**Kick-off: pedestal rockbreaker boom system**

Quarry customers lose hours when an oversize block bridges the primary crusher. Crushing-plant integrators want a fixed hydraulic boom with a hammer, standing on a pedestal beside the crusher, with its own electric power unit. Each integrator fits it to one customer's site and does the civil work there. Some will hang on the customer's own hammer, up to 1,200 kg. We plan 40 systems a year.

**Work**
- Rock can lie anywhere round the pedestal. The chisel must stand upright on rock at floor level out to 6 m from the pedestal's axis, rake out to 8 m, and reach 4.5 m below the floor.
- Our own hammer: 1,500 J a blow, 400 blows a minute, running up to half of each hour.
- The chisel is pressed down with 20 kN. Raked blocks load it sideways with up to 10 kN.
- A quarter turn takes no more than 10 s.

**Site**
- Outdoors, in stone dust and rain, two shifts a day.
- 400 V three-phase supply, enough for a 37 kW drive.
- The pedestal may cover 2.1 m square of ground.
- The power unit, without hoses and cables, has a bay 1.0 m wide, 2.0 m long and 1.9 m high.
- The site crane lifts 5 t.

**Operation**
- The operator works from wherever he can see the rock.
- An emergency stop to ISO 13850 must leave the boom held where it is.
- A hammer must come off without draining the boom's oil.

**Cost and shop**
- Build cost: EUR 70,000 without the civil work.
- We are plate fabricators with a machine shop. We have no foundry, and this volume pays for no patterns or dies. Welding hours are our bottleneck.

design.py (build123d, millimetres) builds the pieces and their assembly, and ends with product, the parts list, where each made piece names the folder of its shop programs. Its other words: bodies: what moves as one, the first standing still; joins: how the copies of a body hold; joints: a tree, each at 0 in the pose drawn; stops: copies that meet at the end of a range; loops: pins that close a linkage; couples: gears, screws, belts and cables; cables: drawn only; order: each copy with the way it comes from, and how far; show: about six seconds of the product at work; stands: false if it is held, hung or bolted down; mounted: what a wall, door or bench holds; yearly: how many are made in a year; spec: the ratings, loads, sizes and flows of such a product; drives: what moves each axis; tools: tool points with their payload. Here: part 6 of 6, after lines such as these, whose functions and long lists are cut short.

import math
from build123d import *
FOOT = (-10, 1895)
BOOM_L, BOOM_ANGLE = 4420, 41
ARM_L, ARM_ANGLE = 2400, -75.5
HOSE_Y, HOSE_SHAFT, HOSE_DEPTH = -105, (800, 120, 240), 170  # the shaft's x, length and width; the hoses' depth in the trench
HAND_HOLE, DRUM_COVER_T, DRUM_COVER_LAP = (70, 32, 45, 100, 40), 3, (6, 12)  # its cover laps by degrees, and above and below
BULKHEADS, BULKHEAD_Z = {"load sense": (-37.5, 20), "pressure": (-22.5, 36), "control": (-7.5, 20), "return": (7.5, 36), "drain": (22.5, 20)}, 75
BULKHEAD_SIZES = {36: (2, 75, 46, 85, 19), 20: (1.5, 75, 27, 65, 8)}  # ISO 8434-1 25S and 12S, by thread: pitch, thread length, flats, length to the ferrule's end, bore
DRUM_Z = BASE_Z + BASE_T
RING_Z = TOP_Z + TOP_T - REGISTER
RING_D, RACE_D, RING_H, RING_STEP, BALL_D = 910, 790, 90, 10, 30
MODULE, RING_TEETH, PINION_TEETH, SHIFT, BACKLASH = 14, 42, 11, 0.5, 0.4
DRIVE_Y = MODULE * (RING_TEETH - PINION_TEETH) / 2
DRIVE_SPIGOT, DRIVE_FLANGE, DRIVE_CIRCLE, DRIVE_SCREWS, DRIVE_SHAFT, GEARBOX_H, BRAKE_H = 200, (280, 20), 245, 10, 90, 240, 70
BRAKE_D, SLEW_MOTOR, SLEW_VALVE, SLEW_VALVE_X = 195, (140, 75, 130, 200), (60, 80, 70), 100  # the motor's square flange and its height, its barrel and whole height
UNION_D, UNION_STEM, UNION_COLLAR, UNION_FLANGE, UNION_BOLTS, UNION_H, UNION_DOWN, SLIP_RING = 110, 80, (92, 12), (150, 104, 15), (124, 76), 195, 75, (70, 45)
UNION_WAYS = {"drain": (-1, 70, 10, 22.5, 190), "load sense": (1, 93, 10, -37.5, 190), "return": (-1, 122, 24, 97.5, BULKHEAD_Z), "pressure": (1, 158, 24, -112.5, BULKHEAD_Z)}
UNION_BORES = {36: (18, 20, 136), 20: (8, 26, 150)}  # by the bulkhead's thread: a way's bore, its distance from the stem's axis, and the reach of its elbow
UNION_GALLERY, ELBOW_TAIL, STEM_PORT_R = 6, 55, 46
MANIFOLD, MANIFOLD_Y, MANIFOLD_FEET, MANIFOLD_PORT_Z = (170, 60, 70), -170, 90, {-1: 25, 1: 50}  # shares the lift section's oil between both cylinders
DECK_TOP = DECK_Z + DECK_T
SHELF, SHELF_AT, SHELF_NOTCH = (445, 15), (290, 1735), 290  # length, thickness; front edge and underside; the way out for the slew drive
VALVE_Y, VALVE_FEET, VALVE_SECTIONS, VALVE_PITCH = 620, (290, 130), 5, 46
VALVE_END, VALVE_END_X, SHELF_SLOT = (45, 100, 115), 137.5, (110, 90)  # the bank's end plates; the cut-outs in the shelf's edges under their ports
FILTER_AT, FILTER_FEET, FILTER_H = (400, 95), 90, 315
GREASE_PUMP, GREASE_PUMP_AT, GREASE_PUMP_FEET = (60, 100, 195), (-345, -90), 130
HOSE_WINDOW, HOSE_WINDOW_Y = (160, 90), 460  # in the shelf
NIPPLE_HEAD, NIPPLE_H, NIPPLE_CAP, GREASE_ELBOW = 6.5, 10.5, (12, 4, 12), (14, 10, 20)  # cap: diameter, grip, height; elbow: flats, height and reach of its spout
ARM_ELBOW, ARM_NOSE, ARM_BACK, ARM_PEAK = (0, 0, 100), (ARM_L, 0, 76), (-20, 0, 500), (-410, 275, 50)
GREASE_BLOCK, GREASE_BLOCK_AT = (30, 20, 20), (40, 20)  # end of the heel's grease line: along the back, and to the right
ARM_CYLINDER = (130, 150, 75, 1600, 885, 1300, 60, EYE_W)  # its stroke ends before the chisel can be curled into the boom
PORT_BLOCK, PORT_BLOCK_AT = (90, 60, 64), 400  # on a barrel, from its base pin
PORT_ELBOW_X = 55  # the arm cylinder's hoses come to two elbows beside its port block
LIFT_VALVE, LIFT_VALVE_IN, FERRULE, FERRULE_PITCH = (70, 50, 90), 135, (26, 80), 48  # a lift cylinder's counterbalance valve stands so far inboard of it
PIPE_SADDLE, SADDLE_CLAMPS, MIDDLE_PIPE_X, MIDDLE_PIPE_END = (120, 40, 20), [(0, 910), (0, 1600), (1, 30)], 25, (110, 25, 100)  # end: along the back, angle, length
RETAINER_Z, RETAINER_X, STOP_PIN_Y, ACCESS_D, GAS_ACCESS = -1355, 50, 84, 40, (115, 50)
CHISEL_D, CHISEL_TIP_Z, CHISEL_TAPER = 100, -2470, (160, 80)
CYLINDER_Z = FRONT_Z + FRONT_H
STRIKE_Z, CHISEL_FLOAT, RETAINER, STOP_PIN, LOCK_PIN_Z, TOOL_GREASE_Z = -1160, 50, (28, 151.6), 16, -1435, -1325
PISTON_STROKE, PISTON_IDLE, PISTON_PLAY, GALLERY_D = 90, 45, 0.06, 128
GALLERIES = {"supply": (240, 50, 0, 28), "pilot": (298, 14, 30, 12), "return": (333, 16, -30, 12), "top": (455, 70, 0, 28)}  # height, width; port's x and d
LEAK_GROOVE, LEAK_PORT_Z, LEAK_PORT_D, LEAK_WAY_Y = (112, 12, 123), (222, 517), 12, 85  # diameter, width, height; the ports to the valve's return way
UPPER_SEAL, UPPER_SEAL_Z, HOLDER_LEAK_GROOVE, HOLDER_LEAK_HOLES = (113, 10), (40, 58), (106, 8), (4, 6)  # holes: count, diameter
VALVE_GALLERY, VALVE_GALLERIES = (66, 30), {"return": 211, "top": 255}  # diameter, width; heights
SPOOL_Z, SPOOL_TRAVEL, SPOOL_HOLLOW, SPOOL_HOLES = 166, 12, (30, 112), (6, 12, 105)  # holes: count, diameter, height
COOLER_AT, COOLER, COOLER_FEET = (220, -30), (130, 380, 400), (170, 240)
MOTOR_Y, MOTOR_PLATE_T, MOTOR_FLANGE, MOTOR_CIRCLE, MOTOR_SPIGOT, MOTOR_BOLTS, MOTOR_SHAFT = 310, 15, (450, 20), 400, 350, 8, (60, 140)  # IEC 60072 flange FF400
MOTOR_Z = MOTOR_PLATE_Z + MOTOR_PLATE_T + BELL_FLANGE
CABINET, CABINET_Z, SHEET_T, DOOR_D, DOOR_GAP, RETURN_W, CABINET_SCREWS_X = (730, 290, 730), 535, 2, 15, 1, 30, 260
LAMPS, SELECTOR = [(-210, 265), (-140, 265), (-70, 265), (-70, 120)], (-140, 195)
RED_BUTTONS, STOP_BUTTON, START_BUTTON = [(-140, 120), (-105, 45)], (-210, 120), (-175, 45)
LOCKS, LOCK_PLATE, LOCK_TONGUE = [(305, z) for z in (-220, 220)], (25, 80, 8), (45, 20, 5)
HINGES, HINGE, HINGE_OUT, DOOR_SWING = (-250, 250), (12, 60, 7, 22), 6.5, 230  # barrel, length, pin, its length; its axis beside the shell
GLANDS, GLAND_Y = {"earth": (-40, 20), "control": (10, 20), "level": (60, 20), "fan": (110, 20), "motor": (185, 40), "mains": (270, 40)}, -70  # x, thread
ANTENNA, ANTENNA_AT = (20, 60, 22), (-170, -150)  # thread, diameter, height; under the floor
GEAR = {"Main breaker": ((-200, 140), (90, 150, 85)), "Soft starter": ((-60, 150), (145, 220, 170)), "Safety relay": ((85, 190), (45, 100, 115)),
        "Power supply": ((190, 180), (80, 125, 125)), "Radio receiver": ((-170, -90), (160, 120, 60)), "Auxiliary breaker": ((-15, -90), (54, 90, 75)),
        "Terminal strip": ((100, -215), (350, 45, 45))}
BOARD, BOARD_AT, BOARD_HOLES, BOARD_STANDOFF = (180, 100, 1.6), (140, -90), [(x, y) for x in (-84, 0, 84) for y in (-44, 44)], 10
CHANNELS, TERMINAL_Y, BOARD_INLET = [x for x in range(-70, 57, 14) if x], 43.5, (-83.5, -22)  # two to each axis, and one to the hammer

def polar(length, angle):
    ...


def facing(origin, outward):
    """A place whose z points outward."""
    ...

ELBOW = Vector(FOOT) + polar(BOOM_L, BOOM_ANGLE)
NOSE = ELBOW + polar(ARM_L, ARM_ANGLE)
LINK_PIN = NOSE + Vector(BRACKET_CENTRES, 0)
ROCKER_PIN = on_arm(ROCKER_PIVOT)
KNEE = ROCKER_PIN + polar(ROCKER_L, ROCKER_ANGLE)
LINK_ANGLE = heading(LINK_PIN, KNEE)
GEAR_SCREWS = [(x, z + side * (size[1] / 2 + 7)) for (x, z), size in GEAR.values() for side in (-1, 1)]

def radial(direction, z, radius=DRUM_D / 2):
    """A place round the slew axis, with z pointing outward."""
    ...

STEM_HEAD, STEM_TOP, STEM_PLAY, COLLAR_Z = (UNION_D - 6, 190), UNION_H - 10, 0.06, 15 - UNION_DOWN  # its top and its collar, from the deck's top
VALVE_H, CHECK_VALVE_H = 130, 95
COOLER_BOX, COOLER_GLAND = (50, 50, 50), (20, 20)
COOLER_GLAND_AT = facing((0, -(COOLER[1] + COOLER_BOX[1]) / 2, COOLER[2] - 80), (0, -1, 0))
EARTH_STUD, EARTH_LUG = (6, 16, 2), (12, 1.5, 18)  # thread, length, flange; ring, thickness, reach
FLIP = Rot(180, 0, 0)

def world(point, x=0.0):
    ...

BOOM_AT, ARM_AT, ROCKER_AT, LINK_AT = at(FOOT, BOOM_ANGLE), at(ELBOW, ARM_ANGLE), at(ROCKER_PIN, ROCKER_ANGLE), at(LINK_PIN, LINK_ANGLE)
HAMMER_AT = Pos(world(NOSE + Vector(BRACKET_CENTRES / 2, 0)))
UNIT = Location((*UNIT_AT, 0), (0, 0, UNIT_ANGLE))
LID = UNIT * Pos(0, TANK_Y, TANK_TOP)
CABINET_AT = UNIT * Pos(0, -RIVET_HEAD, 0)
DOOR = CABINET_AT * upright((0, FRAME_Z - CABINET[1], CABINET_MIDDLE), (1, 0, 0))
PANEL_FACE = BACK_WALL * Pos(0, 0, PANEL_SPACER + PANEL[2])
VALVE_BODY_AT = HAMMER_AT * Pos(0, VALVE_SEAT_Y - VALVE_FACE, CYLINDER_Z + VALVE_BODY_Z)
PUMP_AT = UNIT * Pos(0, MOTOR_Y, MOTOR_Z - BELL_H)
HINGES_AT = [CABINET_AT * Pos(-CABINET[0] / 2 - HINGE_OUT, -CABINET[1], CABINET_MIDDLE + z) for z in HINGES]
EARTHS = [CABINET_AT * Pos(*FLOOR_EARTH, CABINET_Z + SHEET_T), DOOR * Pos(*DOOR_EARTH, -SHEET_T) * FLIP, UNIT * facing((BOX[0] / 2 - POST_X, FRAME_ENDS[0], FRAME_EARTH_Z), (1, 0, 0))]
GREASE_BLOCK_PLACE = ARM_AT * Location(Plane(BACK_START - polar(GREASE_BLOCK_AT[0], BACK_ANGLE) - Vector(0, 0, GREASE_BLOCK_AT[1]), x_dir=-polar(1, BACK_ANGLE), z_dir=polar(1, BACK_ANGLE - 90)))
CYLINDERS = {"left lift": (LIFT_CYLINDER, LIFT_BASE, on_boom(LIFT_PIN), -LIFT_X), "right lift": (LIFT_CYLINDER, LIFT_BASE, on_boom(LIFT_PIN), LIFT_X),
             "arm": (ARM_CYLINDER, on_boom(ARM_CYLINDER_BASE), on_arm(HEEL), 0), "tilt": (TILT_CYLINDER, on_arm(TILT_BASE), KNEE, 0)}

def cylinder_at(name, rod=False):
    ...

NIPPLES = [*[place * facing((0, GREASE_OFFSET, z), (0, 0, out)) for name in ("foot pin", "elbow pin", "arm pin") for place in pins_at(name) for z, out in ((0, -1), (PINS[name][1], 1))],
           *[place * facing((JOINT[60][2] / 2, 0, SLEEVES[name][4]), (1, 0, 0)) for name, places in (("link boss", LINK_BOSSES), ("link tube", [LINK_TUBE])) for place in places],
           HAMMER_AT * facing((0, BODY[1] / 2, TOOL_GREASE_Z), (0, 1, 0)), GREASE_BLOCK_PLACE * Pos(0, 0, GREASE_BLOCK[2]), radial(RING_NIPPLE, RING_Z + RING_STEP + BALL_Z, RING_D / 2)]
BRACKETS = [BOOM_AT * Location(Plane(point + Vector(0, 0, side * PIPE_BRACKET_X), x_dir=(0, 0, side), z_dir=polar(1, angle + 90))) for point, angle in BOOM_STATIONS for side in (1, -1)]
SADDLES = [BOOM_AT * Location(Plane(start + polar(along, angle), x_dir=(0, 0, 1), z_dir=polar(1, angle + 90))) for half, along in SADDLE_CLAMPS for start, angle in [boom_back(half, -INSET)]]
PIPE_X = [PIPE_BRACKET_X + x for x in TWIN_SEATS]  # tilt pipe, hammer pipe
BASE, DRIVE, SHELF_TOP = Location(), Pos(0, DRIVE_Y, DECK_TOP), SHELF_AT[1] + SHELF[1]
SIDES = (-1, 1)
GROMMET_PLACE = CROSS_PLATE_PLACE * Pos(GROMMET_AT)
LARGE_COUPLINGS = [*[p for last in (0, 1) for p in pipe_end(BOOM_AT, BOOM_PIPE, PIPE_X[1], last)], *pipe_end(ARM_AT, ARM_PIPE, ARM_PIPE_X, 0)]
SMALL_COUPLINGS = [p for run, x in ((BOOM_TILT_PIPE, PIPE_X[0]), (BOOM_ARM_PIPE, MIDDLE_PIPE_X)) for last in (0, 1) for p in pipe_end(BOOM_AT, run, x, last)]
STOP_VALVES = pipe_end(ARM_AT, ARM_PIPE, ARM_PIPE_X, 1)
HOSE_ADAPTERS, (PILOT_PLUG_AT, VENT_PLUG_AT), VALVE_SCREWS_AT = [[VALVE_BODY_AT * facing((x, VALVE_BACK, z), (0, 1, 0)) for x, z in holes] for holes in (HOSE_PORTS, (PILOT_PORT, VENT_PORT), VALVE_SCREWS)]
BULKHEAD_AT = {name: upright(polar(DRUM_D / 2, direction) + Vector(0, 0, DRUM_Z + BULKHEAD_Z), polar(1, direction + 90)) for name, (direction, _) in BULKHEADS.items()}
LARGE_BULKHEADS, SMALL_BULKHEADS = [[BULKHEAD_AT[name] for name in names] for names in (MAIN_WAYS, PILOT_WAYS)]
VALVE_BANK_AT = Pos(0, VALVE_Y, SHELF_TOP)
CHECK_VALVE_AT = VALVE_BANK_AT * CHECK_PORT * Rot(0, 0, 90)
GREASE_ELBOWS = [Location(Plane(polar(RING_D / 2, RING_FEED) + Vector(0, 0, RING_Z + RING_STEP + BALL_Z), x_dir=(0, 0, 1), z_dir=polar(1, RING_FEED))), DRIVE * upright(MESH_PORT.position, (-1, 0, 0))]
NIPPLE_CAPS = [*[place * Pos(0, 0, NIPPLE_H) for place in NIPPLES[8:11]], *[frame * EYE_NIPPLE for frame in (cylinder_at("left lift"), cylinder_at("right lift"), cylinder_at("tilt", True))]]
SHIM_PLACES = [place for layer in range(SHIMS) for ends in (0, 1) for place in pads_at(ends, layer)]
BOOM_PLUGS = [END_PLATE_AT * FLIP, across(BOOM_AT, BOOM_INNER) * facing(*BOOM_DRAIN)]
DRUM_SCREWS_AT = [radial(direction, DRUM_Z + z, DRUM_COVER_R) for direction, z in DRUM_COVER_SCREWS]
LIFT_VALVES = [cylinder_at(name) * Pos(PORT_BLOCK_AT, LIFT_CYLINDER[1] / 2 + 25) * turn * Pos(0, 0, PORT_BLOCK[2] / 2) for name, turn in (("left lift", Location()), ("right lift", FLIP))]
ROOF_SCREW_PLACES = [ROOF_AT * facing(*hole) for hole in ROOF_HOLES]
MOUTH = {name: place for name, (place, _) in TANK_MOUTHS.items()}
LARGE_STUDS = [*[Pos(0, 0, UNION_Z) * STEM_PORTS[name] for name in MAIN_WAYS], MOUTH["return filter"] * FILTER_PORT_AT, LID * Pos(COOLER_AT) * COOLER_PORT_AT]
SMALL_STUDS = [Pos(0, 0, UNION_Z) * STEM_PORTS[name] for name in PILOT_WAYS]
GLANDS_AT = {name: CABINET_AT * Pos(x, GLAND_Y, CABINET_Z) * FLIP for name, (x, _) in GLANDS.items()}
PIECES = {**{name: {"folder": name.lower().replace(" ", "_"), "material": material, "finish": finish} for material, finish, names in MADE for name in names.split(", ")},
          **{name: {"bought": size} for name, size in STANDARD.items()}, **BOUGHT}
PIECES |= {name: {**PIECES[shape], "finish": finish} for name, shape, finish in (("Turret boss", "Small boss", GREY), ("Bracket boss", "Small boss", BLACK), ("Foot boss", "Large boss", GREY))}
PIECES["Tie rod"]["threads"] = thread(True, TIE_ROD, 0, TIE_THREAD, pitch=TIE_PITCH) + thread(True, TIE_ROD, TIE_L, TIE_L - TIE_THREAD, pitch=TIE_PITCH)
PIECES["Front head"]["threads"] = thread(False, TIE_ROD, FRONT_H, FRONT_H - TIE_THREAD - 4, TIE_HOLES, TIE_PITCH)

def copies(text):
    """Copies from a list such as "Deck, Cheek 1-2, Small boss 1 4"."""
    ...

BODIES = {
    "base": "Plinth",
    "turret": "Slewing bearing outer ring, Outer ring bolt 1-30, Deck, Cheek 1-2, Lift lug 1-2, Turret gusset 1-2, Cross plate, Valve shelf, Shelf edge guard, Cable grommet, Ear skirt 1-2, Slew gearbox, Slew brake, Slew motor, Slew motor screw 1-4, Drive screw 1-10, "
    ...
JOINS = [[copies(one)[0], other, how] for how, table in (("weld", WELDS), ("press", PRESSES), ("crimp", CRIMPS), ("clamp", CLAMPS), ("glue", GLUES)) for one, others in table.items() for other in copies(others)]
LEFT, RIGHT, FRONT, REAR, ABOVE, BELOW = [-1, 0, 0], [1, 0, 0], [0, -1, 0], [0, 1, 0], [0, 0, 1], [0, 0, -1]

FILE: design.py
def point(place, x=0.0, y=0.0, z=0.0):
    return list((place * Pos(x, y, z)).position)


def way(place, x=0.0, y=0.0, z=1.0):
    return list((Vector(point(place, x, y, z)) - place.position).normalized())


def hinge(name, on_body, moves, where, x=0.0, **words):
    return {"name": name, "type": "hinge", "on": on_body, "moves": moves, "at": world(where, x), "axis": LEFT, **words}


def slide(name, on_body, moves, where, axis, travel, **words):
    return {"name": name, "type": "slide", "on": on_body, "moves": moves, "at": where, "axis": axis, "range": travel, **words}


CYLINDER_BODIES = {"left lift": ("turret", "boom"), "right lift": ("turret", "boom"), "arm": ("boom", "arm"), "tilt": ("arm", "rocker")}


def cylinder_joints(name):
    sizes, base, tip, x = CYLINDERS[name]
    shut = sizes[3] - (Vector(tip) - Vector(base)).length
    return [hinge(f"{name} swing", CYLINDER_BODIES[name][0], f"{name} barrel", base, x),
            slide(f"{name} stroke", f"{name} barrel", f"{name} rod", point(cylinder_at(name), sizes[5]), way(cylinder_at(name), 1, 0, 0), [shut, shut + sizes[4]])]


PISTON_TOP = PISTON_IDLE + PISTON_STROKE
JOINTS = [{"name": "slew", "type": "hinge", "on": "base", "moves": "turret", "at": [0, 0, RING_Z + RING_H / 2], "axis": ABOVE, "range": [-180, 180]},
          {"name": "pinion", "type": "hinge", "on": "turret", "moves": "pinion", "at": point(DRIVE), "axis": ABOVE},
          {"name": "pump", "type": "hinge", "on": "base", "moves": "pump shaft", "at": point(UNIT, 0, MOTOR_Y, MOTOR_Z), "axis": ABOVE},
          hinge("boom", "turret", "boom", FOOT, range=[-75, 15]), hinge("arm", "boom", "arm", ELBOW, range=[-16, 84]), hinge("tilt", "arm", "hammer", NOSE, range=[-95, 45]),
          hinge("rocker", "arm", "rocker", ROCKER_PIN), hinge("link", "hammer", "link", LINK_PIN), *[joint for name in CYLINDERS for joint in cylinder_joints(name)],
          slide("blow", "hammer", "piston", point(HAMMER_AT, z=CYLINDER_Z + 100), ABOVE, [0, PISTON_TOP], holds_by="load"),
          slide("chisel", "hammer", "chisel", point(HAMMER_AT, z=RETAINER_Z), ABOVE, [0, CHISEL_FLOAT], holds_by="load", after={"blow": PISTON_IDLE}),
          slide("spool", "hammer", "spool", point(VALVE_BODY_AT, z=VALVE_GALLERIES["top"]), ABOVE, [0, SPOOL_TRAVEL], holds_by="load"),
          {"name": "door", "type": "hinge", "on": "base", "moves": "door", "at": point(HINGES_AT[0]), "axis": BELOW, "range": [0, DOOR_SWING], "lifts_off": True,
           "after": {"lower lock": 90, "upper lock": 90}, "holds_by": copies("Lock tongue, Cabinet shell")},
          *[{"name": name, "type": "hinge", "on": "door", "moves": name, "at": point(DOOR, *at), "axis": way(DOOR), "range": [0, 90], "holds_by": copies(f"Lock insert {k}, Door lock {k}")}
            for k, (name, at) in enumerate(zip(("lower lock", "upper lock"), LOCKS), 1)]]
LOOPS = [{"between": ["link", "rocker"], "at": world(KNEE), "axis": LEFT},
         *[{"between": [f"{name} rod", CYLINDER_BODIES[name][1]], "at": world(tip, x), "axis": LEFT} for name, (_, _, tip, x) in CYLINDERS.items()]]
STOPS = [{"joint": joint, "at": end, "between": copies(pieces)} for joint, end, pieces in (
    ("blow", 0, "Hammer piston, Hammer cylinder"), ("blow", PISTON_TOP, "Hammer piston, Seal holder"), ("chisel", 0, "Chisel, Tool retainer"), ("chisel", CHISEL_FLOAT, "Chisel, Upper tool bush"),
    ("spool", 0, "Valve spool, Valve housing"), ("spool", SPOOL_TRAVEL, "Valve spool, Spool plug"), ("door", DOOR_SWING, "Cabinet door, Cabinet shell"))]

# Torques in N m, lifting, at 190 bar and at the port reliefs' 230 bar (215 at the slew motor, 150 behind the arm cylinder's piston). Each speed, lifting, takes under 90 L/min.
# The cylinders' brakes are counterbalance valves; pushing at its relief, each cylinder is 3.5 times short of buckling. With the payload at the chisel's tip, boom, arm and tilt
# have least to spare at +15, +84 and -95 degrees: 132, 53 and 18 kN m against 101, 50 and 16. The figures listed hold from -70 to 0, from -16 to +78 and from -25 to +40 degrees;
# The slew brake only parks: pilot oil holds it off whenever the pump runs. A side force therefore turns the motor against its cross-port reliefs, and with the losses of the gearing
# the slew gives way at 61 kN m: 10 kN out to 6.1 m, 7.8 kN at 7.8 m. The gearbox then bears 16 of its 18 kN m, and the teeth 500 MPa at the root. Parked, the brake slips at 59 kN m.
# The hammer's piston and spool cycle by themselves while oil flows; its one-way section of the valve bank is limited to 180 bar.
DRIVES = [{"joint": "slew", "by": copies("Slew motor, Slew pinion"), "rated": 42000, "peak": 47000, "speed": 15, "brake": True},
          {"joint": "boom", "by": copies("Lift cylinder barrel, Lift cylinder rod"), "rated": 160000, "peak": 190000, "speed": 8, "brake": True},
          {"joint": "arm", "by": copies("Arm cylinder barrel, Arm cylinder rod"), "rated": 62000, "peak": 75000, "speed": 15, "brake": True},
          {"joint": "tilt", "by": copies("Tilt cylinder barrel, Tilt cylinder rod"), "rated": 29000, "peak": 35000, "speed": 25, "brake": True},
          {"joint": "pump", "by": copies("Electric motor, Motor rotor"), "rated": 240, "peak": 600, "speed": 8850}]


def put(text, direction=None, travel=100):
    return {"put": [text] if text[0] == "@" else copies(text), **({"from": list(direction), "travel": travel} if direction else {})}


def singly(text, direction, travel=100):
    return [{"put": [copy], "from": list(direction), "travel": travel} for copy in copies(text)]


def axially(text, places, travel=100):
    """Each copy comes along the z of its place."""
    return [{"put": [copy], "from": way(places[int(copy.rsplit("-")[-1]) - 1]), "travel": travel} for copy in copies(text)]


def both(text, travel=100):
    """The odd copies from the left, the even ones from the right."""
    return [{"put": names, "from": side, "travel": travel} for side, odd in ((LEFT, 1), (RIGHT, 0)) if (names := [c for c in copies(text) if int(c.rsplit("-")[-1]) % 2 == odd])]


def group(name, steps, direction, travel):
    return [{"group": name, "steps": steps}, put("@" + name, direction, travel)]


def toward(angle):
    return world(polar(1, angle))


def locked(bolts, nuts, heads=ABOVE):
    return singly(bolts, heads, 160) + singly("Cross bolt nut " + nuts, [-v for v in heads], 25)


def clamped(text, places, half, screws, first):
    """The upper halves of pipe clamps and their screws, a station at a time."""
    return [put(entry, way(places[k]), 90) for k in range(len(places)) for entry in (f"{text} {half + k}", f"{screws} {first + 2 * k}-{first + 2 * k + 1}")]


# Turret and base are stress-relieved after welding; only then are the slewing ring's seats faced and their holes drilled. The thin skirts are stitched on last.
TURRET_STEPS = [put("Deck"), put("Cheek 1-2, Lift lug 1-2", ABOVE, 800), put("Turret gusset 1-2", ABOVE, 800), put("Cross plate", ABOVE, 600), put("Valve shelf", REAR, 200),
                put("Turret boss 2, Foot boss 1", RIGHT, 110), put("Turret boss 4, Foot boss 2", LEFT, 110), put("Turret boss 1", LEFT), put("Turret boss 3", RIGHT), put("Ear skirt 1-2", BELOW)]
# The union is piped while the turret stands on trestles; the pipes pass the top flange's bore with it, and their nuts are run onto the bulkheads from below
UNION_STEPS = [{"group": "turret", "steps": TURRET_STEPS}, put("@turret"), put("Rotary union housing, Rotary union stem", ABOVE, 1100), *singly("Turret bolt 1-4", ABOVE, 40), put("Torque arm", BELOW, 30),
               put("Torque arm bolt 1-2", BELOW, 30), *axially("Large stud coupling 1-2", LARGE_STUDS, 30), *axially("Small stud coupling 1-2", SMALL_STUDS, 30),
               *[step for kind, size, studs, walls in (("main", "Large", LARGE_STUDS, LARGE_BULKHEADS), ("pilot", "Small", SMALL_STUDS, SMALL_BULKHEADS)) for n in (1, 2)
                 for step in group(f"{kind} pipe {n}", [put(f"Drum {kind} pipe {n}"), put(f"{size} pipe nut {n}", way(walls[n - 1]), 30)], way(studs[n - 1]), 30)]]
TURNTABLE_STEPS = [put("Base flange"), put("Drum, Torque peg", ABOVE, 220), put("Top flange", ABOVE), put("Slewing bearing inner ring, Slewing bearing outer ring", ABOVE), *singly("Ring washer 1-30", BELOW, 20),
                   *singly("Inner ring bolt 1-30", BELOW, 125), *group("piped turret", UNION_STEPS, ABOVE, 350), *singly("Outer ring bolt 1-30", BELOW, 125),
                   *axially("Large bulkhead union 1-2", LARGE_BULKHEADS, 50), *axially("Small bulkhead union 1-2", SMALL_BULKHEADS, 50), put("Drum cable gland", way(BULKHEAD_AT["control"]), 20),
                   put("Drum cover", tuple(polar(1, HAND_HOLE[0])), 40), *axially("Drum cover screw 1-4", DRUM_SCREWS_AT, 30), *axially("Grease nipple 14", NIPPLES, 20),
                   *group("slew drive", [put("Slew gearbox, Slew pinion, Slew brake, Slew motor"), put("Slew motor screw 1-4", ABOVE, 170)], ABOVE, 850),
                   *singly("Drive screw 1-10", ABOVE, 60), put("Valve bank, Line filter, Grease pump, Lift manifold", ABOVE),
                   put("Line filter bowl", ABOVE), *singly("Turret bolt 5-14", ABOVE, 40), put("Shelf edge guard, Return check valve", ABOVE, 30), put("Cable grommet", FRONT, 25),
                   put("Pressure gauge, Rating plate", LEFT, 20), *axially("Grease elbow 1-2", GREASE_ELBOWS, 20)]
# Boom and arm are welded as open troughs, in which the torch reaches both sides of every baffle, and closed last
BOOM_STEPS = [put("Boom top"), *singly("Boom foot baffle, Boom lower baffle, Boom lug baffle, Boom upper baffle, Boom end plate", toward(BOOM_ANGLE - 90), 200), *both("Boom side 1-2", 300),
              put("Foot tube, Lift tube", LEFT, 400), put("Boom bottom", toward(BOOM_ANGLE - 90), 200),
              *both("Fork plate 1-2, Lift pad 1-2, Boom name plate 1-2"), *both("Large boss 1-2"), put("Boom lug 1-2", way(BRACKETS[2])), *both("Small boss 1-2"), *axially("Pipe bracket 1-10", BRACKETS),
              *axially("Pipe saddle 1-3", SADDLES), *axially("Boom plug 1-2", BOOM_PLUGS, 20),
              *both("Large bush 1-2"), *both("Large dust seal 1-2", 20), *axially("Twin clamp half 1-10", BRACKETS), put("Boom hammer pipe 1-2, Boom tilt pipe 1-2", way(BRACKETS[-1])),
              *clamped("Twin clamp half", BRACKETS, 11, "Clamp screw", 1), *axially("Saddle clamp half 1-3", SADDLES), put("Boom arm pipe 1-2", way(BRACKETS[-1])),
              *clamped("Saddle clamp half", SADDLES, 4, "Clamp screw", 29), *axially("Large pipe coupling 1-4", LARGE_COUPLINGS, 30), *axially("Small pipe coupling 1-8", SMALL_COUPLINGS, 30)]
ARM_STEPS = [put("Arm back"), put("Arm heel baffle", toward(ARM_ANGLE), 200), *singly("Arm lug baffle, Arm upper baffle, Arm lower baffle", toward(ARM_ANGLE - 90), 200), *both("Arm side 1-2", 220), put("Elbow tube, Arm tube 1-2", LEFT, 260),
             put("Arm belly", toward(ARM_ANGLE - 90), 200), *both("Nose plate 1-2, Pipe block 1-4"),
             put("Heel lug 1-2", toward(ARM_ANGLE + 170), 300), put("Tilt lug 1-2", toward(ARM_ANGLE + 85), 200), *both("Small boss 3-6"), *singly("Grease block, Grease nipple 13", way(GREASE_BLOCK_PLACE), 120),
             *both("Large bush 3-4, Small bush 1-4"),
             *both("Large dust seal 3-4, Small dust seal 1-4", 20), *both("Clamp half 1-4"), *both("Arm pipe 1-2"), *both("Clamp half 5-8"), put("Clamp screw 21-22 25-26", LEFT), put("Clamp screw 23-24 27-28", RIGHT),
             *axially("Large pipe coupling 5-6", LARGE_COUPLINGS, 30), *axially("Stop valve 1-2", STOP_VALVES, 30)]
LINK_STEPS = [put("Link tube"), *singly("Link web, Link rib", toward(LINK_ANGLE)), *both("Link bar 1-2"), *both("Link boss 1-2"), *both("Small bush 5-8"), *both("Small dust seal 5-8", 20),
              put("Link dust seal 1", RIGHT, 20), put("Link dust seal 2", LEFT, 20), *axially("Grease nipple 9-11", NIPPLES, 20)]
BODY_STEPS = [put("Front head"), put("Upper tool bush", BELOW, 400), put("Lower tool bush", BELOW, 130), put("Stop pin 3", REAR, 220), put("Tie rod 1-4", ABOVE, 60),
              *group("hammer cylinder", [put("Hammer cylinder"), *singly("Piston buffer seal, Lower piston seal, Piston wiper, Leak way plug", BELOW, 130), put("Vent plug 2", REAR, 20)], ABOVE, 900),
              put("Hammer piston", ABOVE, 1000),
              *group("seal holder", [put("Seal holder"), put("Upper piston seal 1, Holder O-ring 1", BELOW, 60), *singly("Upper piston seal 2, Holder O-ring 2-3", ABOVE, 50)], ABOVE, 450),
              put("Back head", ABOVE, 400), put("Tie rod nut 1-4", ABOVE, 40), *axially("Pad shim 1-16", SHIM_PLACES, 30),
              put("Charging valve, Air check valve, Grease nipple 12, End wear pad 1 3", REAR, 30), put("End wear pad 2 4", FRONT, 30), put("Side wear pad 1 3", RIGHT, 30), put("Side wear pad 2 4", LEFT, 30),
              put("End pad screw 1-2 5-6", REAR, 60), put("End pad screw 3-4 7-8", FRONT, 60), put("Side pad screw 1-2 5-6", RIGHT, 30), put("Side pad screw 3-4 7-8", LEFT, 30)]
VALVE_STEPS = [put("Valve housing"), put("Valve spool", ABOVE, 220), put("Spool plug, Oil way plug 1-2", ABOVE, 30), put("Oil way plug 3-4", BELOW, 30), put("Oil way plug 5, Vent plug, Hose adapter 1-2", REAR, 30),
               put("Large port O-ring 1-2, Small port O-ring 1-4", FRONT, 10)]
BRACKET_STEPS = [put("Bracket plate"), put("Bracket ear 1-2", ABOVE), put("Bracket rib 1-2", ABOVE, 260), *both("Bracket gusset 1-4"), *both("Bracket boss 1-4")]
HAMMER_STEPS = [put("Case foot"), put("Case back", ABOVE), put("Left case shell", LEFT), put("Right case shell", RIGHT), put("Wear shoe 1", LEFT, 200), put("Wear shoe 2", RIGHT, 200), put("Case flange", ABOVE),
                *both("Case gusset 1-4, Long case gusset 1-2, Case name plate 1-2"), put("Base buffer", ABOVE, 1400), *group("percussion body", BODY_STEPS, ABOVE, 1400), *singly("Top buffer 1-3", ABOVE),
                *group("control valve", VALVE_STEPS, REAR, 150), put("Valve screw 1-4", REAR, 130), put("Chisel", BELOW, 450), put("Tool retainer 1-2", REAR, 260), put("Stop pin 1-2", RIGHT, 260),
                *group("bracket", BRACKET_STEPS, ABOVE, 100), *singly("Flange bolt 1-12", ABOVE, 80), *singly("Flange nut 1-12", BELOW, 30)]
UNIT_RIGHT, UNIT_LEFT, UNIT_FRONT, UNIT_REAR = way(UNIT, 1, 0, 0), way(UNIT, -1, 0, 0), way(UNIT, 0, -1, 0), way(UNIT, 0, 1, 0)
TANK_STEPS = [put("Tank floor"), *singly("Tank front wall, Tank rear wall, Tank lid", ABOVE, 750), put("Middle socket 1-3, Small socket 5", ABOVE), put("Large socket, Small socket 1", UNIT_FRONT),
              put("Small socket 2-4", UNIT_LEFT), put("Suction strainer, Drain adapter 1", UNIT_FRONT, 240), put("Sight glass, Drain adapter 2, Drain plug", UNIT_LEFT, 30)]
DOOR_STEPS = [put("Cabinet door"), put("Hinge upper half 1-2", UNIT_LEFT), *singly("Earth stud 2, Door peg, Door seal", UNIT_REAR), put("Signal lamp 1-4, Selector switch, Red button 1-2, Emergency stop, Start button", UNIT_FRONT, 60),
              *[put(f"Door lock {k}, Lock insert {k}", UNIT_FRONT, 40) for k in (1, 2)], put("Control nut 1-11", UNIT_REAR, 60), *singly("Earth lug 2, Earth nut 2", UNIT_REAR, 20)]
CABINET_STEPS = [put("Cabinet floor"), put("Cabinet shell, Earth stud 1", ABOVE), put("Cabinet sill 1-2", UNIT_FRONT, 20), put("Cabinet top", ABOVE), put("Hinge lower half 1-2", UNIT_LEFT),
                 put("Small cable gland 1-4, Large cable gland 1-2, Antenna", BELOW, 30),
                 put("Small gland nut 1-5, Large gland nut 1-2", ABOVE, 30), *singly("Earth lug 1, Earth nut 1", ABOVE, 20), put("Cabinet vent", UNIT_LEFT, 30), put("Large gland nut 3", UNIT_RIGHT, 30)]
UNIT_STEPS = [put("Cross rail 1"), put("Post 1", UNIT_LEFT), put("Post 2", UNIT_RIGHT), put("Cabinet rail 1-2", UNIT_FRONT), put("Side rail 1-2, Motor rail 1-2", UNIT_REAR), put("Mid post 1-2, Post 3-4", UNIT_REAR),
              put("Cross rail 2", UNIT_REAR), put("Rafter 1-4", ABOVE), put("Lifting eye 1-2, Motor plate", ABOVE, 1100), *singly("Earth stud 3, Earth lug 3, Earth nut 3", UNIT_RIGHT, 20),
              put("Cabinet rivet nut 1-4", UNIT_FRONT, 30), *axially("Roof rivet nut 1-8", ROOF_SCREW_PLACES, 30), *group("tank", TANK_STEPS, ABOVE, 1600),
              put("Cover gasket, Pressure filter, Return filter, Breather, Level switch", ABOVE, 480), *singly("Large stud coupling 3, Cooler pipe", UNIT_FRONT, 40),
              *group("cooler", [put("Oil cooler"), put("Large stud coupling 4", UNIT_LEFT, 30)], UNIT_RIGHT, 300), put("Tank cover", ABOVE), put("Cover screw 1-6, Cooler bolt 1-4", ABOVE, 30),
              put("Bell housing", ABOVE, 1200), *group("pump motor", [put("Electric motor, Motor rotor"), put("Shaft coupling", BELOW)], ABOVE, 1200), *singly("Motor bolt 1-8", ABOVE, 90), put("Motor nut 1-8", BELOW, 35),
              put("Piston pump, Pump rotor", BELOW, 70), put("Pump bolt 1-2", BELOW, 45), *group("cabinet", CABINET_STEPS, UNIT_FRONT, 100),
              put("Panel spacer 1-4", UNIT_FRONT, 320), put("Gear panel", UNIT_FRONT, 320), put("Cabinet bolt 1-4, Board standoff 1-6, " + ", ".join(GEAR), UNIT_FRONT, 320),
              put(f"Gear screw 1-{len(GEAR_SCREWS)}, Valve driver board", UNIT_FRONT, 320), put("Board screw 1-6", UNIT_FRONT, 320),
              {"group": "door", "steps": DOOR_STEPS},
              {"put": ["@door"], "turn": {"at": point(HINGES_AT[0]), "axis": BELOW, "angle": 90}, "path": [[0, 0, HINGE[3] + 3], [100 * v for v in UNIT_FRONT]]},
              put("Lock tongue 1-2", UNIT_REAR, 20), put("Tongue screw 1-2", UNIT_REAR, 20),  # they are fitted, and the cabinet is wired, while the door stands open
              put("Roof", ABOVE, 300), *axially("Roof screw 1-8", ROOF_SCREW_PLACES, 30)]
ORDER = [put("Foundation plate 1-2"), put("Anchor rod 1-24", ABOVE, 720), put("Anchor nut 49-72", BELOW, 40), put("Anchor nut 1-24", ABOVE, 120), {**put("Plinth"), "in_place": "poured"},
         *group("turntable", TURNTABLE_STEPS, ABOVE, 120), *singly("Anchor nut 25-48", ABOVE, 30),
         *group("boom", BOOM_STEPS, toward(70), 500), put("Foot pin", LEFT, 520), *locked("Cross bolt 1", "14"),
         put("Lift cylinder barrel 1, Lift cylinder rod 1, Lift cylinder eye 1, Lift valve 1", FRONT, 3000), put("Lift cylinder barrel 2, Lift cylinder rod 2, Lift cylinder eye 2, Lift valve 2", FRONT, 3000),
         *both("Cylinder pin 1-2", 220), *locked("Short cross bolt 1-2", "1-2"), put("Lift pin", LEFT, 620), *both("Lift collar 1-2", 50), *locked("Cross bolt 3-4, Long cross bolt", "16-18", FRONT),
         *group("arm", ARM_STEPS, FRONT, 800), put("Elbow pin", LEFT, 450), *locked("Cross bolt 2", "15"),
         put("Arm cylinder barrel, Arm cylinder rod, Arm cylinder eye", way(cylinder_at("arm"), 0, 1, 0), 300), put("Cylinder pin 3-4", LEFT, 220), *locked("Short cross bolt 3-4", "3-4"),
         *group("hammer", HAMMER_STEPS, FRONT, 700), put("Arm pin 2", LEFT, 420), *group("link", LINK_STEPS, ABOVE, 200), put("Link pin 2", LEFT, 420), *locked("Short cross bolt 7 9 11 13", "7 9 11 13"),
         put("Tilt cylinder barrel, Tilt cylinder rod, Tilt cylinder eye", way(cylinder_at("tilt"), 0, 1, 0), 300), put("Cylinder pin 5", LEFT, 220),
         *group("left rocker", [put("Rocker 1"), put("Small boss 7 9", LEFT)], LEFT, 100), *group("right rocker", [put("Rocker 2"), put("Small boss 8 10", RIGHT)], RIGHT, 100),
         put("Arm pin 1, Link pin 1", LEFT, 420), *locked("Short cross bolt 5 6 8 10 12", "5 6 8 10 12"), *both("Grease nipple 1-8", 20), *axially("Nipple cap 1-6", NIPPLE_CAPS, 15),
         *group("power unit", UNIT_STEPS, ABOVE, 100),         ]


def line(d, *legs):
    """A hose or cable. A leg is a body and its points; a place at either end is a port, whose z points into the line."""
    stations = [(body, spot) for body, *spots in legs for spot in spots]
    spots = [spot.position if isinstance(spot, Location) else Vector(spot) for _, spot in stations]
    ways = [Vector(way(spot)) * (-1 if k else 1) if isinstance(spot, Location) else sum(((b - a).normalized() for a, b in zip(spots[max(k - 1, 0):k + 1], spots[max(k, 1):k + 2])), Vector()).normalized()
            for k, (_, spot) in enumerate(stations)]
    return {"d": d, "finish": "black rubber", "through": [[body, list(spot), list(direction)] for (body, _), spot, direction in zip(stations, spots, ways)]}


def port(frame, origin, direction):
    return frame * facing(origin, direction)


def points(frame, *spots):
    return [point(frame, *spot) for spot in spots]


SECTIONS = {"hammer": -2, "tilt": -1, "lift": 0, "arm": 1, "slew": 2}  # one spool to each drive, from the left


def valve_port(drive, row):
    """The front (-1) or rear (1) work port of a drive's section."""
    return Pos(SECTIONS[drive] * VALVE_PITCH, VALVE_Y + 30 * row, SHELF_TOP + VALVE_H)


def valve_end(side, y, z=0):
    """A port in an end plate of the valve bank; at z = 0 it lies in the underside."""
    return port(VALVE_BANK_AT, (side * (VALVE_END_X + VALVE_END[0] / 2), y, z), (side, 0, 0)) if z else port(VALVE_BANK_AT, (side * VALVE_END_X, y, 0), BELOW)


def manifold_port(x, row, face):
    """An outlet in the front (-1) or the inlet in the rear face (1), on the gallery of one work port."""
    return facing((x, MANIFOLD_Y + face * MANIFOLD[1] / 2, DECK_TOP + MANIFOLD_PORT_Z[row]), (0, face, 0))


def over_levers(drive, row, x):
    """From a work port up and forward, clear of the hand levers."""
    start = SECTIONS[drive] * VALVE_PITCH
    return valve_port(drive, row), (start, VALVE_Y + 30 * row, 1970), ((start + x) / 2, 520 + 15 * row, 2065 + 25 * row)


def lift_valve_port(k, row):
    return port(LIFT_VALVES[k], (-LIFT_VALVE[0] / 2 - FERRULE[1], 0, LIFT_VALVE_IN - PORT_BLOCK[2] / 2 + row * FERRULE_PITCH / 2), LEFT)


def union_port(name):
    side, z, *_ = UNION_WAYS[name]
    return facing((side * UNION_BORES[BULKHEADS[name][1]][2], ELBOW_TAIL, DECK_TOP + z), REAR)


def past_gearbox(name, length):
    """From an elbow of the union straight back, between slew drive and cheek."""
    return union_port(name), *points(union_port(name), (0, 0, length / 2), (0, 0, length))


def cylinder_port(name, side):
    """A port in the side of a cylinder's counterbalance valve, toward +x or -x."""
    middle = Vector(point(cylinder_at(name), PORT_BLOCK_AT, CYLINDERS[name][0][1] / 2 + 25))
    return facing(middle + Vector(side * PORT_BLOCK[2] / 2, 0, 0), (side, 0, 0))


LOOP_NEST = 35  # each left loop lies this far inside its right one, and both are slack with the boom right down


def foot_loop(drive, side, x, out):
    """From the valve bank up and over to the boom's back: a section's front port feeds the left line, its rear port the right one.
    The hammer's left line is its return, which passes no spool: it ends on the check valve in the tank way."""
    mouth = CHECK_VALVE_AT * Pos(0, 0, CHECK_VALVE_H) if (drive, side) == ("hammer", -1) else valve_port(drive, side)
    start, out = mouth.position.X, out if side > 0 else out - LOOP_NEST
    return [("turret", mouth, (start, 800 + out, 2380), ((start + x) / 2, 800 + out, 2730 + out)), ("boom", (x, 500, 2860 + out / 2))]


def ground_run(name, d, lane, *rest):
    """From the drum down the plinth's shaft, along the trench and up to the floor; the cable comes from its plug in the stem through its gland in one length."""
    (direction, size), wall, aside = BULKHEADS[name], BULKHEAD_AT[name], lane - 20
    start = [radial(direction, DRUM_Z + BULKHEAD_Z, STEM_HEAD[0] / 2), *points(wall, (0, 0, -80), (0, 0, -20), (0, 0, 30), (0, 0, 80))] if name == "control" else [wall * Pos(0, 0, BULKHEAD_SIZES[size][3])]
    drop = [(x, HOSE_Y * x / HOSE_SHAFT[0] + spread * aside, z) for x, spread, z in ((560, 3.05, 1046), (680, 2.1, 1014), (768, 1.35, 926), (800, 1.05, 806))]
    run = [(x, HOSE_Y + aside, z) for x, z in ((800, 440), (800, 80), (873, 73 - HOSE_DEPTH), *[(x, -HOSE_DEPTH) for x in (1050, 1400, 8700, 9050)], (9600, d / 2 + 5))]
    return line(d, ("base", *start, *drop, *run, (10050, HOSE_Y + aside + 80, d / 2 + 20), *rest))


def gland_run(name):
    """From the terminal strip out through a gland."""
    return [port(PANEL_FACE, (GLANDS[name][0], GEAR["Terminal strip"][0][1], GEAR["Terminal strip"][1][2]), (0, -1, 0.2)), *points(GLANDS_AT[name], (0, 0, -30), (0, 0, 0), (0, 0, 60))]


def earth_wire(*legs):
    return {**line(8, *legs), "finish": "green plastic"}


def earth_port(k):
    return EARTHS[k] * Pos(EARTH_LUG[2] - 4, 0, EARTH_STUD[2] + 5)


def wire(d, start, end, rise):
    """A bundle in the cabinet, from the front of one device over to the next."""
    ends = [Vector(shift) + (Vector(*GEAR[name][0], GEAR[name][1][2]) if name in GEAR else Vector(*BOARD_AT, BOARD_STANDOFF + 10)) for name, shift in (start, end)]
    middle = (ends[0] + ends[1]) / 2
    return line(d, ("base", PANEL_FACE * Pos(ends[0]), point(PANEL_FACE, middle.X, middle.Y, rise), PANEL_FACE * Pos(ends[1])))


HAMMER_HOSE, CYLINDER_HOSE, PILOT_HOSE, COUPLING_END = 30, 21, 14, Pos(0, 0, 65)  # ISO 18752 compact hose DN19, DN12 and DN6, which bend to radii of 120, 90 and 50
RACE_SPOUT, MESH_SPOUT = [port(place, (GREASE_ELBOW[2], 0, GREASE_ELBOW[1]), RIGHT) for place in GREASE_ELBOWS]
GREASE_OUTLETS = [facing((GREASE_PUMP_AT[0] - 15, GREASE_PUMP_AT[1] + side * GREASE_PUMP[1] / 2, DECK_TOP + 35), (0, side, 0)) for side in SIDES]
MOTOR_FOOT = DRIVE * Pos(0, 0, GEARBOX_H + BRAKE_H)
TURRET_HOSES = [
    # Grease to the ball race, and along the deck to the slew gear
    line(6, ("turret", GREASE_OUTLETS[0], (-385, -235, DECK_TOP + 22), RACE_SPOUT)),
    line(6, ("turret", GREASE_OUTLETS[1], *points(Pos(0, 0, DECK_TOP), (-420, 80, 8), (-446, 170, 5), (-400, 215, 5), (-300, 300, 6), (-190, 385, 9), (-90, 368, 40)), MESH_SPOUT)),
    # Pressure, return, drain and load sense
    line(HAMMER_HOSE, ("turret", *past_gearbox("pressure", 260), (185, 460, 1500), (325, 505, 1540), (435, 380, 1595), facing((FILTER_AT[0], FILTER_AT[1] + 33, DECK_TOP + 280), REAR))),
    line(HAMMER_HOSE, ("turret", facing((FILTER_AT[0] + 33, FILTER_AT[1], DECK_TOP + 170), (1, 0, 1.2)), (485, 100, 1690), (435, 170, 1910), (385, 380, 2030), (320, 570, 1950), valve_end(1, 0, 95))),
    line(HAMMER_HOSE, ("turret", *past_gearbox("return", 270), (-VALVE_END_X, 520, 1535), valve_end(-1, 0))),
    *[line(PILOT_HOSE, ("turret", *past_gearbox(name, 300), (side * 145, 570, 1505), valve_end(side, 33))) for name, side in (("drain", -1), ("load sense", 1))],
    # Pilot oil to the parking brake, and the slew motor's case drain
    line(PILOT_HOSE, ("turret", valve_end(1, -25), (125, 520, 1630), (100, 410, 1600), DRIVE * radial(60, GEARBOX_H + 28, BRAKE_D / 2))),
    line(PILOT_HOSE, ("turret", MOTOR_FOOT * radial(125, 150, SLEW_MOTOR[2] / 2), port(VALVE_BANK_AT, (-VALVE_END_X, -VALVE_END[1] / 2, 50), FRONT))),
    *[line(CYLINDER_HOSE, ("turret", *over_levers("slew", row, SLEW_VALVE_X), (SLEW_VALVE_X, 330 - 10 * row, 2060 + 25 * row), (SLEW_VALVE_X, DRIVE_Y - 20 * row, 1880),
                           MOTOR_FOOT * Pos(SLEW_VALVE_X, -20 * row, SLEW_MOTOR[1]))) for row in SIDES],
    # The lift section's two ports, through the shelf to the manifold; from its lower gallery to both pistons, from its upper one to both rod sides
    *[line(CYLINDER_HOSE, ("turret", *over_levers("lift", row, 40 * row), (40 * row, HOSE_WINDOW_Y - 65, 1950), (45 * row, HOSE_WINDOW_Y, SHELF_AT[1]),
                           (60 * row, 460, 1530), (105 * row, 385, 1405), (124 * row, 230, 1381), (121 * row, 40, 1371), manifold_port(55 * row, row, 1))) for row in SIDES],
    *[line(CYLINDER_HOSE, ("turret", manifold_port(side * (42 - 20 * row), row, -1), (side * (62 - 20 * row), -430, 1400)), (f"{name} barrel", lift_valve_port(k, row)))
      for k, (name, side) in enumerate((("left lift", -1), ("right lift", 1))) for row in SIDES],
    line(12, ("turret", radial(215, DECK_TOP + UNION_H + SLIP_RING[1] / 2, SLIP_RING[0] / 2), (-100, -50, 1600), *points(GROMMET_PLACE, (0, -15, 80), (0, 0, 35), (0, 0, 0), (0, 0, -25)),
              (-128, 220, 1780), (-138, 330, 1835), (-185, 560, 1930), (-200, 710, 1885), port(VALVE_BANK_AT, (-112, 120, 62), LEFT)))]
BOOM_HOSES = [hose for k, side in enumerate(SIDES) for hose in (
    line(HAMMER_HOSE, *foot_loop("hammer", side, side * PIPE_X[1], 80), ("boom", LARGE_COUPLINGS[k] * COUPLING_END)),
    line(CYLINDER_HOSE, *foot_loop("tilt", side, side * PIPE_X[0], 45), ("boom", SMALL_COUPLINGS[k] * COUPLING_END)),
    line(CYLINDER_HOSE, *foot_loop("arm", side, side * MIDDLE_PIPE_X, 15), ("boom", SMALL_COUPLINGS[k + 4] * COUPLING_END)),
    line(CYLINDER_HOSE, ("boom", SMALL_COUPLINGS[k + 6] * COUPLING_END, point(cylinder_at("arm"), 0, 140, -side * 40)),
         ("arm barrel", port(cylinder_at("arm"), (PORT_BLOCK_AT - ELBOW_TAIL, ARM_CYLINDER[1] / 2 + 25, -side * PORT_ELBOW_X), LEFT))),
    line(HAMMER_HOSE, ("boom", LARGE_COUPLINGS[k + 2] * COUPLING_END, (side * 190, -3340, 4885), (side * 200, -3420, 4700)),
         ("arm", (side * 190, -3340, 4440), (side * 170, -3410, 4140), LARGE_COUPLINGS[k + 4] * COUPLING_END)),
    line(CYLINDER_HOSE, ("boom", SMALL_COUPLINGS[k + 2] * COUPLING_END, (side * 150, -3365, 4925), (side * 160, -3475, 4760)),
         ("arm", (side * 145, -3390, 4440), (side * 135, -3470, 4160), (side * 140, -3740, 4085), (side * 165, -3990, 4130)), ("tilt barrel", cylinder_port("tilt", side))),
    line(HAMMER_HOSE, ("arm", STOP_VALVES[k] * Pos(0, 0, 140), (side * 160, -3600, 2930), (side * 130, -3410, 2500)), ("hammer", (side * 70, -3430, 2060), HOSE_ADAPTERS[1 - k] * Pos(0, 0, 45))))]
GREASE_LINE = line(8, ("arm rod", port(cylinder_at("arm", True), (0, 66, 0), (0, 1, 0))), ("arm", *points(ARM_AT, (-740, 120, -30), (-790, 215, -50), (-680, 290, -35), (-490, 320, -20)),
                   *[point(ARM_AT, *tuple(Vector(ARM_BACK[:2]) + polar(ARM_BACK[2] + out, angle))[:2], -GREASE_BLOCK_AT[1]) for angle, out in ((128, 18), (112, 2), (96, 2))],
                   port(GREASE_BLOCK_PLACE, (-GREASE_BLOCK[0] / 2, 0, GREASE_BLOCK[2] / 2), LEFT)))
PRESSURE_FILTER = MOUTH["pressure filter"] * Pos(0, 0, 55)
# Pressure: pump, filter, drum pipe, union, line filter, valve bank. Return: valve bank, union, drum pipe, cooler, its pipe, filter, tank. Load sense to the pump; the drains of valve bank and pump to the tank.
UNIT_HOSES = [
    ground_run("pressure", HAMMER_HOSE, -15, *points(UNIT, (-680, 560, 260), (-600, 690, 700)), port(PRESSURE_FILTER, (-55, 0, 0), LEFT)),
    ground_run("return", HAMMER_HOSE, 55, *points(UNIT, (-720, 800, 260), (-620, 960, 760), (-300, 1000, 930)), port(LID, (COOLER_AT[0] - COOLER[0] / 2, COOLER_AT[1] + 170, 170), LEFT)),
    ground_run("load sense", PILOT_HOSE, -50, (10260, -65, 70), *points(UNIT, (-600, 280, 110), (-330, 215, 240)), port(PUMP_AT, (-50, -95, -120), LEFT)),
    ground_run("drain", PILOT_HOSE, 90, *points(UNIT, (-660, 700, 160), (-560, 760, 450)), MOUTH["boom drain"] * Pos(0, 0, 40)),
    line(60, ("base", MOUTH["suction"] * Pos(0, 0, 50), port(PUMP_AT, (68, 0, -130), RIGHT))),
    line(PILOT_HOSE, ("base", port(PUMP_AT, (-30, 75, -80), REAR), MOUTH["pump drain"] * Pos(0, 0, 40))),
    line(HAMMER_HOSE, ("base", port(PUMP_AT, (-68, 0, -130), LEFT), *points(UNIT, (-330, 330, 290), (-450, 380, 540), (-370, 440, 770)), port(PRESSURE_FILTER, (0, -55, 0), FRONT)))]
DOOR_LOOM = [STOP_BUTTON, START_BUTTON, *RED_BUTTONS[::-1], LAMPS[3], SELECTOR, *LAMPS[2::-1]]
# Rails
# 400 V, 3 phases and earth, 75 A: mains cable 4 x 25 mm2, terminal strip, main breaker, soft starter with contactor, motor cable 4 x 25 mm2, pump motor (37 kW, 68 A).
# 400 V, 2 A, from the auxiliary breaker: the power supply, and over the contactor's auxiliary poles and a cable 4 x 1.5 mm2 the cooler's fan (0.7 A).
# Earth: from the terminal strip's bar, which is screwed to the gear panel, 16 mm2 to the studs of cabinet, door and frame; motor and fan by their cables' fourth core.
# 24 V, 10 A, from the power supply: radio receiver (0.3 A), lamps and buttons in the door, oil level and temperature switch (cable 4 x 0.75 mm2), safety relay.
# 24 V, fused at 10 A, switched by the safety relay: valve driver board, whose nine outputs of 0.9 A switch the plus and have a 2 A fuse each. They reach the solenoids (two to an axis,
#     one of them on at a time, and one to the hammer: 4.5 A) by the control cable 12 x 1.5 mm2 and the union's slip ring; three cores and ways share the return. A crushed core blows its own fuse,
#     and no core is live while nothing is commanded. The emergency stop drops this rail and the contactor; the spools centre, the counterbalance valves shut,
#     and the slew's parking brake sets as the pump runs down. The boom is worked by sight, from a radio transmitter that its operator carries, and has no encoders.
WIRING = [
    ground_run("control", 12, 20, (10250, 45, 12), *points(UNIT, (-560, 60, 30), (-250, -130, 60), (-20, -90, 280)), *reversed(gland_run("control"))),
    line(8, ("base", *gland_run("level"), *points(UNIT, (200, -30, 380), (400, -20, 450), (390, 560, 800), (130, 615, 875), (-50, 700, 920)), MOUTH["level switch"] * Pos(0, 0, 60))),
    line(10, ("base", *gland_run("fan"), *points(UNIT, (240, -40, 350), (430, -20, 430), (420, 410, 900), (300, 510, 1060)), LID * Pos(*COOLER_AT) * COOLER_GLAND_AT * Pos(0, 0, COOLER_GLAND[1]))),
    line(23, ("base", *gland_run("motor"), *points(UNIT, (290, -90, 300), (480, 60, 400), (470, 400, 760), (300, 510, 900)), port(UNIT, (100, MOTOR_Y + 215, MOTOR_Z + 320), RIGHT))),
    line(23, ("base", *gland_run("mains"), *points(UNIT, (330, -160, 220), (620, -150, 30), (1000, 100, 14), (1200, 600, 14)))),
    earth_wire(("base", *gland_run("earth"), point(UNIT, -130, -30, 420), earth_port(2))),
    earth_wire(("base", port(PANEL_FACE, (-70, GEAR["Terminal strip"][0][1], GEAR["Terminal strip"][1][2]), ABOVE), point(CABINET_AT, -190, -170, 640), earth_port(0))),
    earth_wire(("base", earth_port(0), point(CABINET_AT, -290, -170, 680), point(CABINET_AT, -310, -200, 800)), ("door", earth_port(1))),
    line(5, ("base", CABINET_AT * Pos(*ANTENNA_AT, CABINET_Z + 10), point(CABINET_AT, -170, -140, 700), port(PANEL_FACE, (-170, -115, GEAR["Radio receiver"][1][2]), ABOVE))),
    wire(14, ("Terminal strip", (-160, 0)), ("Main breaker", (0, -30)), 170), wire(14, ("Main breaker", (0, 25)), ("Soft starter", (-20, 40)), 235), wire(14, ("Soft starter", (0, -45)), ("Terminal strip", (-120, 0)), 235),
    wire(6, ("Main breaker", (25, 0)), ("Auxiliary breaker", (0, 20)), 240), wire(6, ("Auxiliary breaker", (15, -15)), ("Power supply", (0, 25)), 220),
    wire(6, ("Auxiliary breaker", (-15, -15)), ("Soft starter", (40, -45)), 215), wire(6, ("Soft starter", (60, -45)), ("Terminal strip", (10, 0)), 220),
    wire(4, ("Safety relay", (-12, 0)), ("Terminal strip", (-40, 0)), 190), wire(4, ("Radio receiver", (0, -20)), ("Safety relay", (0, -25)), 250),
    wire(6, ("Power supply", (-15, -15)), ("Safety relay", (0, 15)), 175), wire(6, ("Safety relay", (0, -15)), ("Soft starter", (50, 0)), 215),
    wire(6, ("Safety relay", (12, 0)), ("Board", BOARD_INLET), 170), wire(6, ("Power supply", (15, -15)), ("Radio receiver", (0, 20)), 230),

    *[wire(4, ("Radio receiver", (x * 0.9, -20)), ("Board", (x, TERMINAL_Y)), 140) for x in CHANNELS], *[wire(4, ("Board", (x, -TERMINAL_Y)), ("Terminal strip", (x + 40, 10)), 80) for x in CHANNELS],
    *[line(5, ("door", DOOR * Pos(*a, -48) * FLIP, point(DOOR, (a[0] + b[0]) / 2, (a[1] + b[1]) / 2, -85), DOOR * Pos(*b, -48) * FLIP)) for a, b in zip(DOOR_LOOM, DOOR_LOOM[1:])],
    line(10, ("base", PANEL_FACE * Pos(*GEAR["Safety relay"][0], GEAR["Safety relay"][1][2]), *points(PANEL_FACE, (0, 280, 190), (-240, 260, 190), (-280, 100, 195), (-285, -70, 215))),
         ("door", point(DOOR, -290, -20, -60), point(DOOR, -260, 90, -90), DOOR * Pos(*STOP_BUTTON, -48) * FLIP))]
CABLES = TURRET_HOSES + BOOM_HOSES + [GREASE_LINE] + UNIT_HOSES + WIRING
BLOWS = [{"move": {"blow": PISTON_IDLE + lift, "spool": spool}, "seconds": 0.1} for _ in range(4) for lift, spool in ((74, SPOOL_TRAVEL), (0, 0))]
LEAK_OIL = [point(HAMMER_AT, r, 0, CYLINDER_Z + z) for r, z in ((LEAK_GROOVE[0] / 2 - 3, LEAK_GROOVE[2]), (HOLDER_LEAK_GROOVE[0] / 2 - 2, LEAK_PORT_Z[1]))]
SUPPLY_GALLERY, TOP_GALLERY = [point(HAMMER_AT, GALLERY_D / 2 - 3, 0, CYLINDER_Z + GALLERIES[name][0]) for name in ("supply", "top")]

product = {
    "name": "Pedestal rockbreaker boom system", "yearly": 40, "pieces": PIECES, "bodies": {name: copies(text) for name, text in BODIES.items()}, "joins": JOINS,
    "joints": JOINTS, "loops": LOOPS, "stops": STOPS, "drives": DRIVES,
    "couples": [{"follows": "pinion", "drive": "slew", "ratio": -RING_TEETH / PINION_TEETH, "between": copies("Slew pinion, Slewing bearing inner ring")}],
    "tools": [{"on": "Chisel-1", "at": point(HAMMER_AT, z=CHISEL_TIP_Z), "payload_kg": 350}],
    "cables": CABLES, "order": ORDER,
    "show": [{"move": {"boom": 6, "arm": 30, "tilt": -20}, "seconds": 1.2}, {"move": {"slew": -45, "arm": 56, "tilt": -56}, "seconds": 1.5}, {"move": {"boom": -10, "arm": 56, "tilt": -46}, "seconds": 1.2},
             {"move": {"boom": -10.5, "tilt": -45.5, "chisel": CHISEL_FLOAT, "blow": PISTON_IDLE}, "seconds": 0.3}, *BLOWS, {"move": {"boom": 0, "arm": 14, "tilt": -24, "chisel": 0, "blow": 0}, "seconds": 1.2}, {"move": {"slew": 0, "boom": 0, "arm": 0, "tilt": 0}, "seconds": 1.2}],
    "stands": False, "mounted": ["Plinth-1", "Side rail-1", "Side rail-2"],
    # Estimate: machine with hammer 3,900 kg, power unit without oil 700 kg, plinth 7,500 kg
    "spec": {"grams": 12100000, "volts": 400, "watts": 37000,
             # The thrust that holds the chisel down, and the side force of raking
             "loads": [{"on": "Bracket plate-1", "newtons": 20000, "way": ABOVE}, {"on": "Case foot-1", "newtons": 10000, "way": RIGHT}, *[{"in": copy, "bar": 180} for copy in copies("Hammer cylinder, Valve housing")]],
             "flows": [{"of": "oil", "bar": 180, "in": point(HOSE_ADAPTERS[0], z=30), "out": SUPPLY_GALLERY, "bore": 12},
                       {"of": "oil", "bar": 180, "in": point(HOSE_ADAPTERS[0], z=30), "out": TOP_GALLERY, "open": {"spool": 0}, "shut": {"spool": SPOOL_TRAVEL}},
                       {"of": "oil", "bar": 10, "in": TOP_GALLERY, "out": point(HOSE_ADAPTERS[1], z=30), "open": {"spool": SPOOL_TRAVEL}, "shut": {"spool": 0}},
                       *[{"of": "oil", "bar": 10, "in": groove, "out": point(HOSE_ADAPTERS[1], z=30)} for groove in LEAK_OIL],
                       *[{"of": "oil", "bar": bar, "in": point(BULKHEAD_AT[name], z=40), "out": point(union_port(name), z=-10)} for name, bar in (("pressure", 190), ("return", 10), ("load sense", 190), ("drain", 2))]]}}
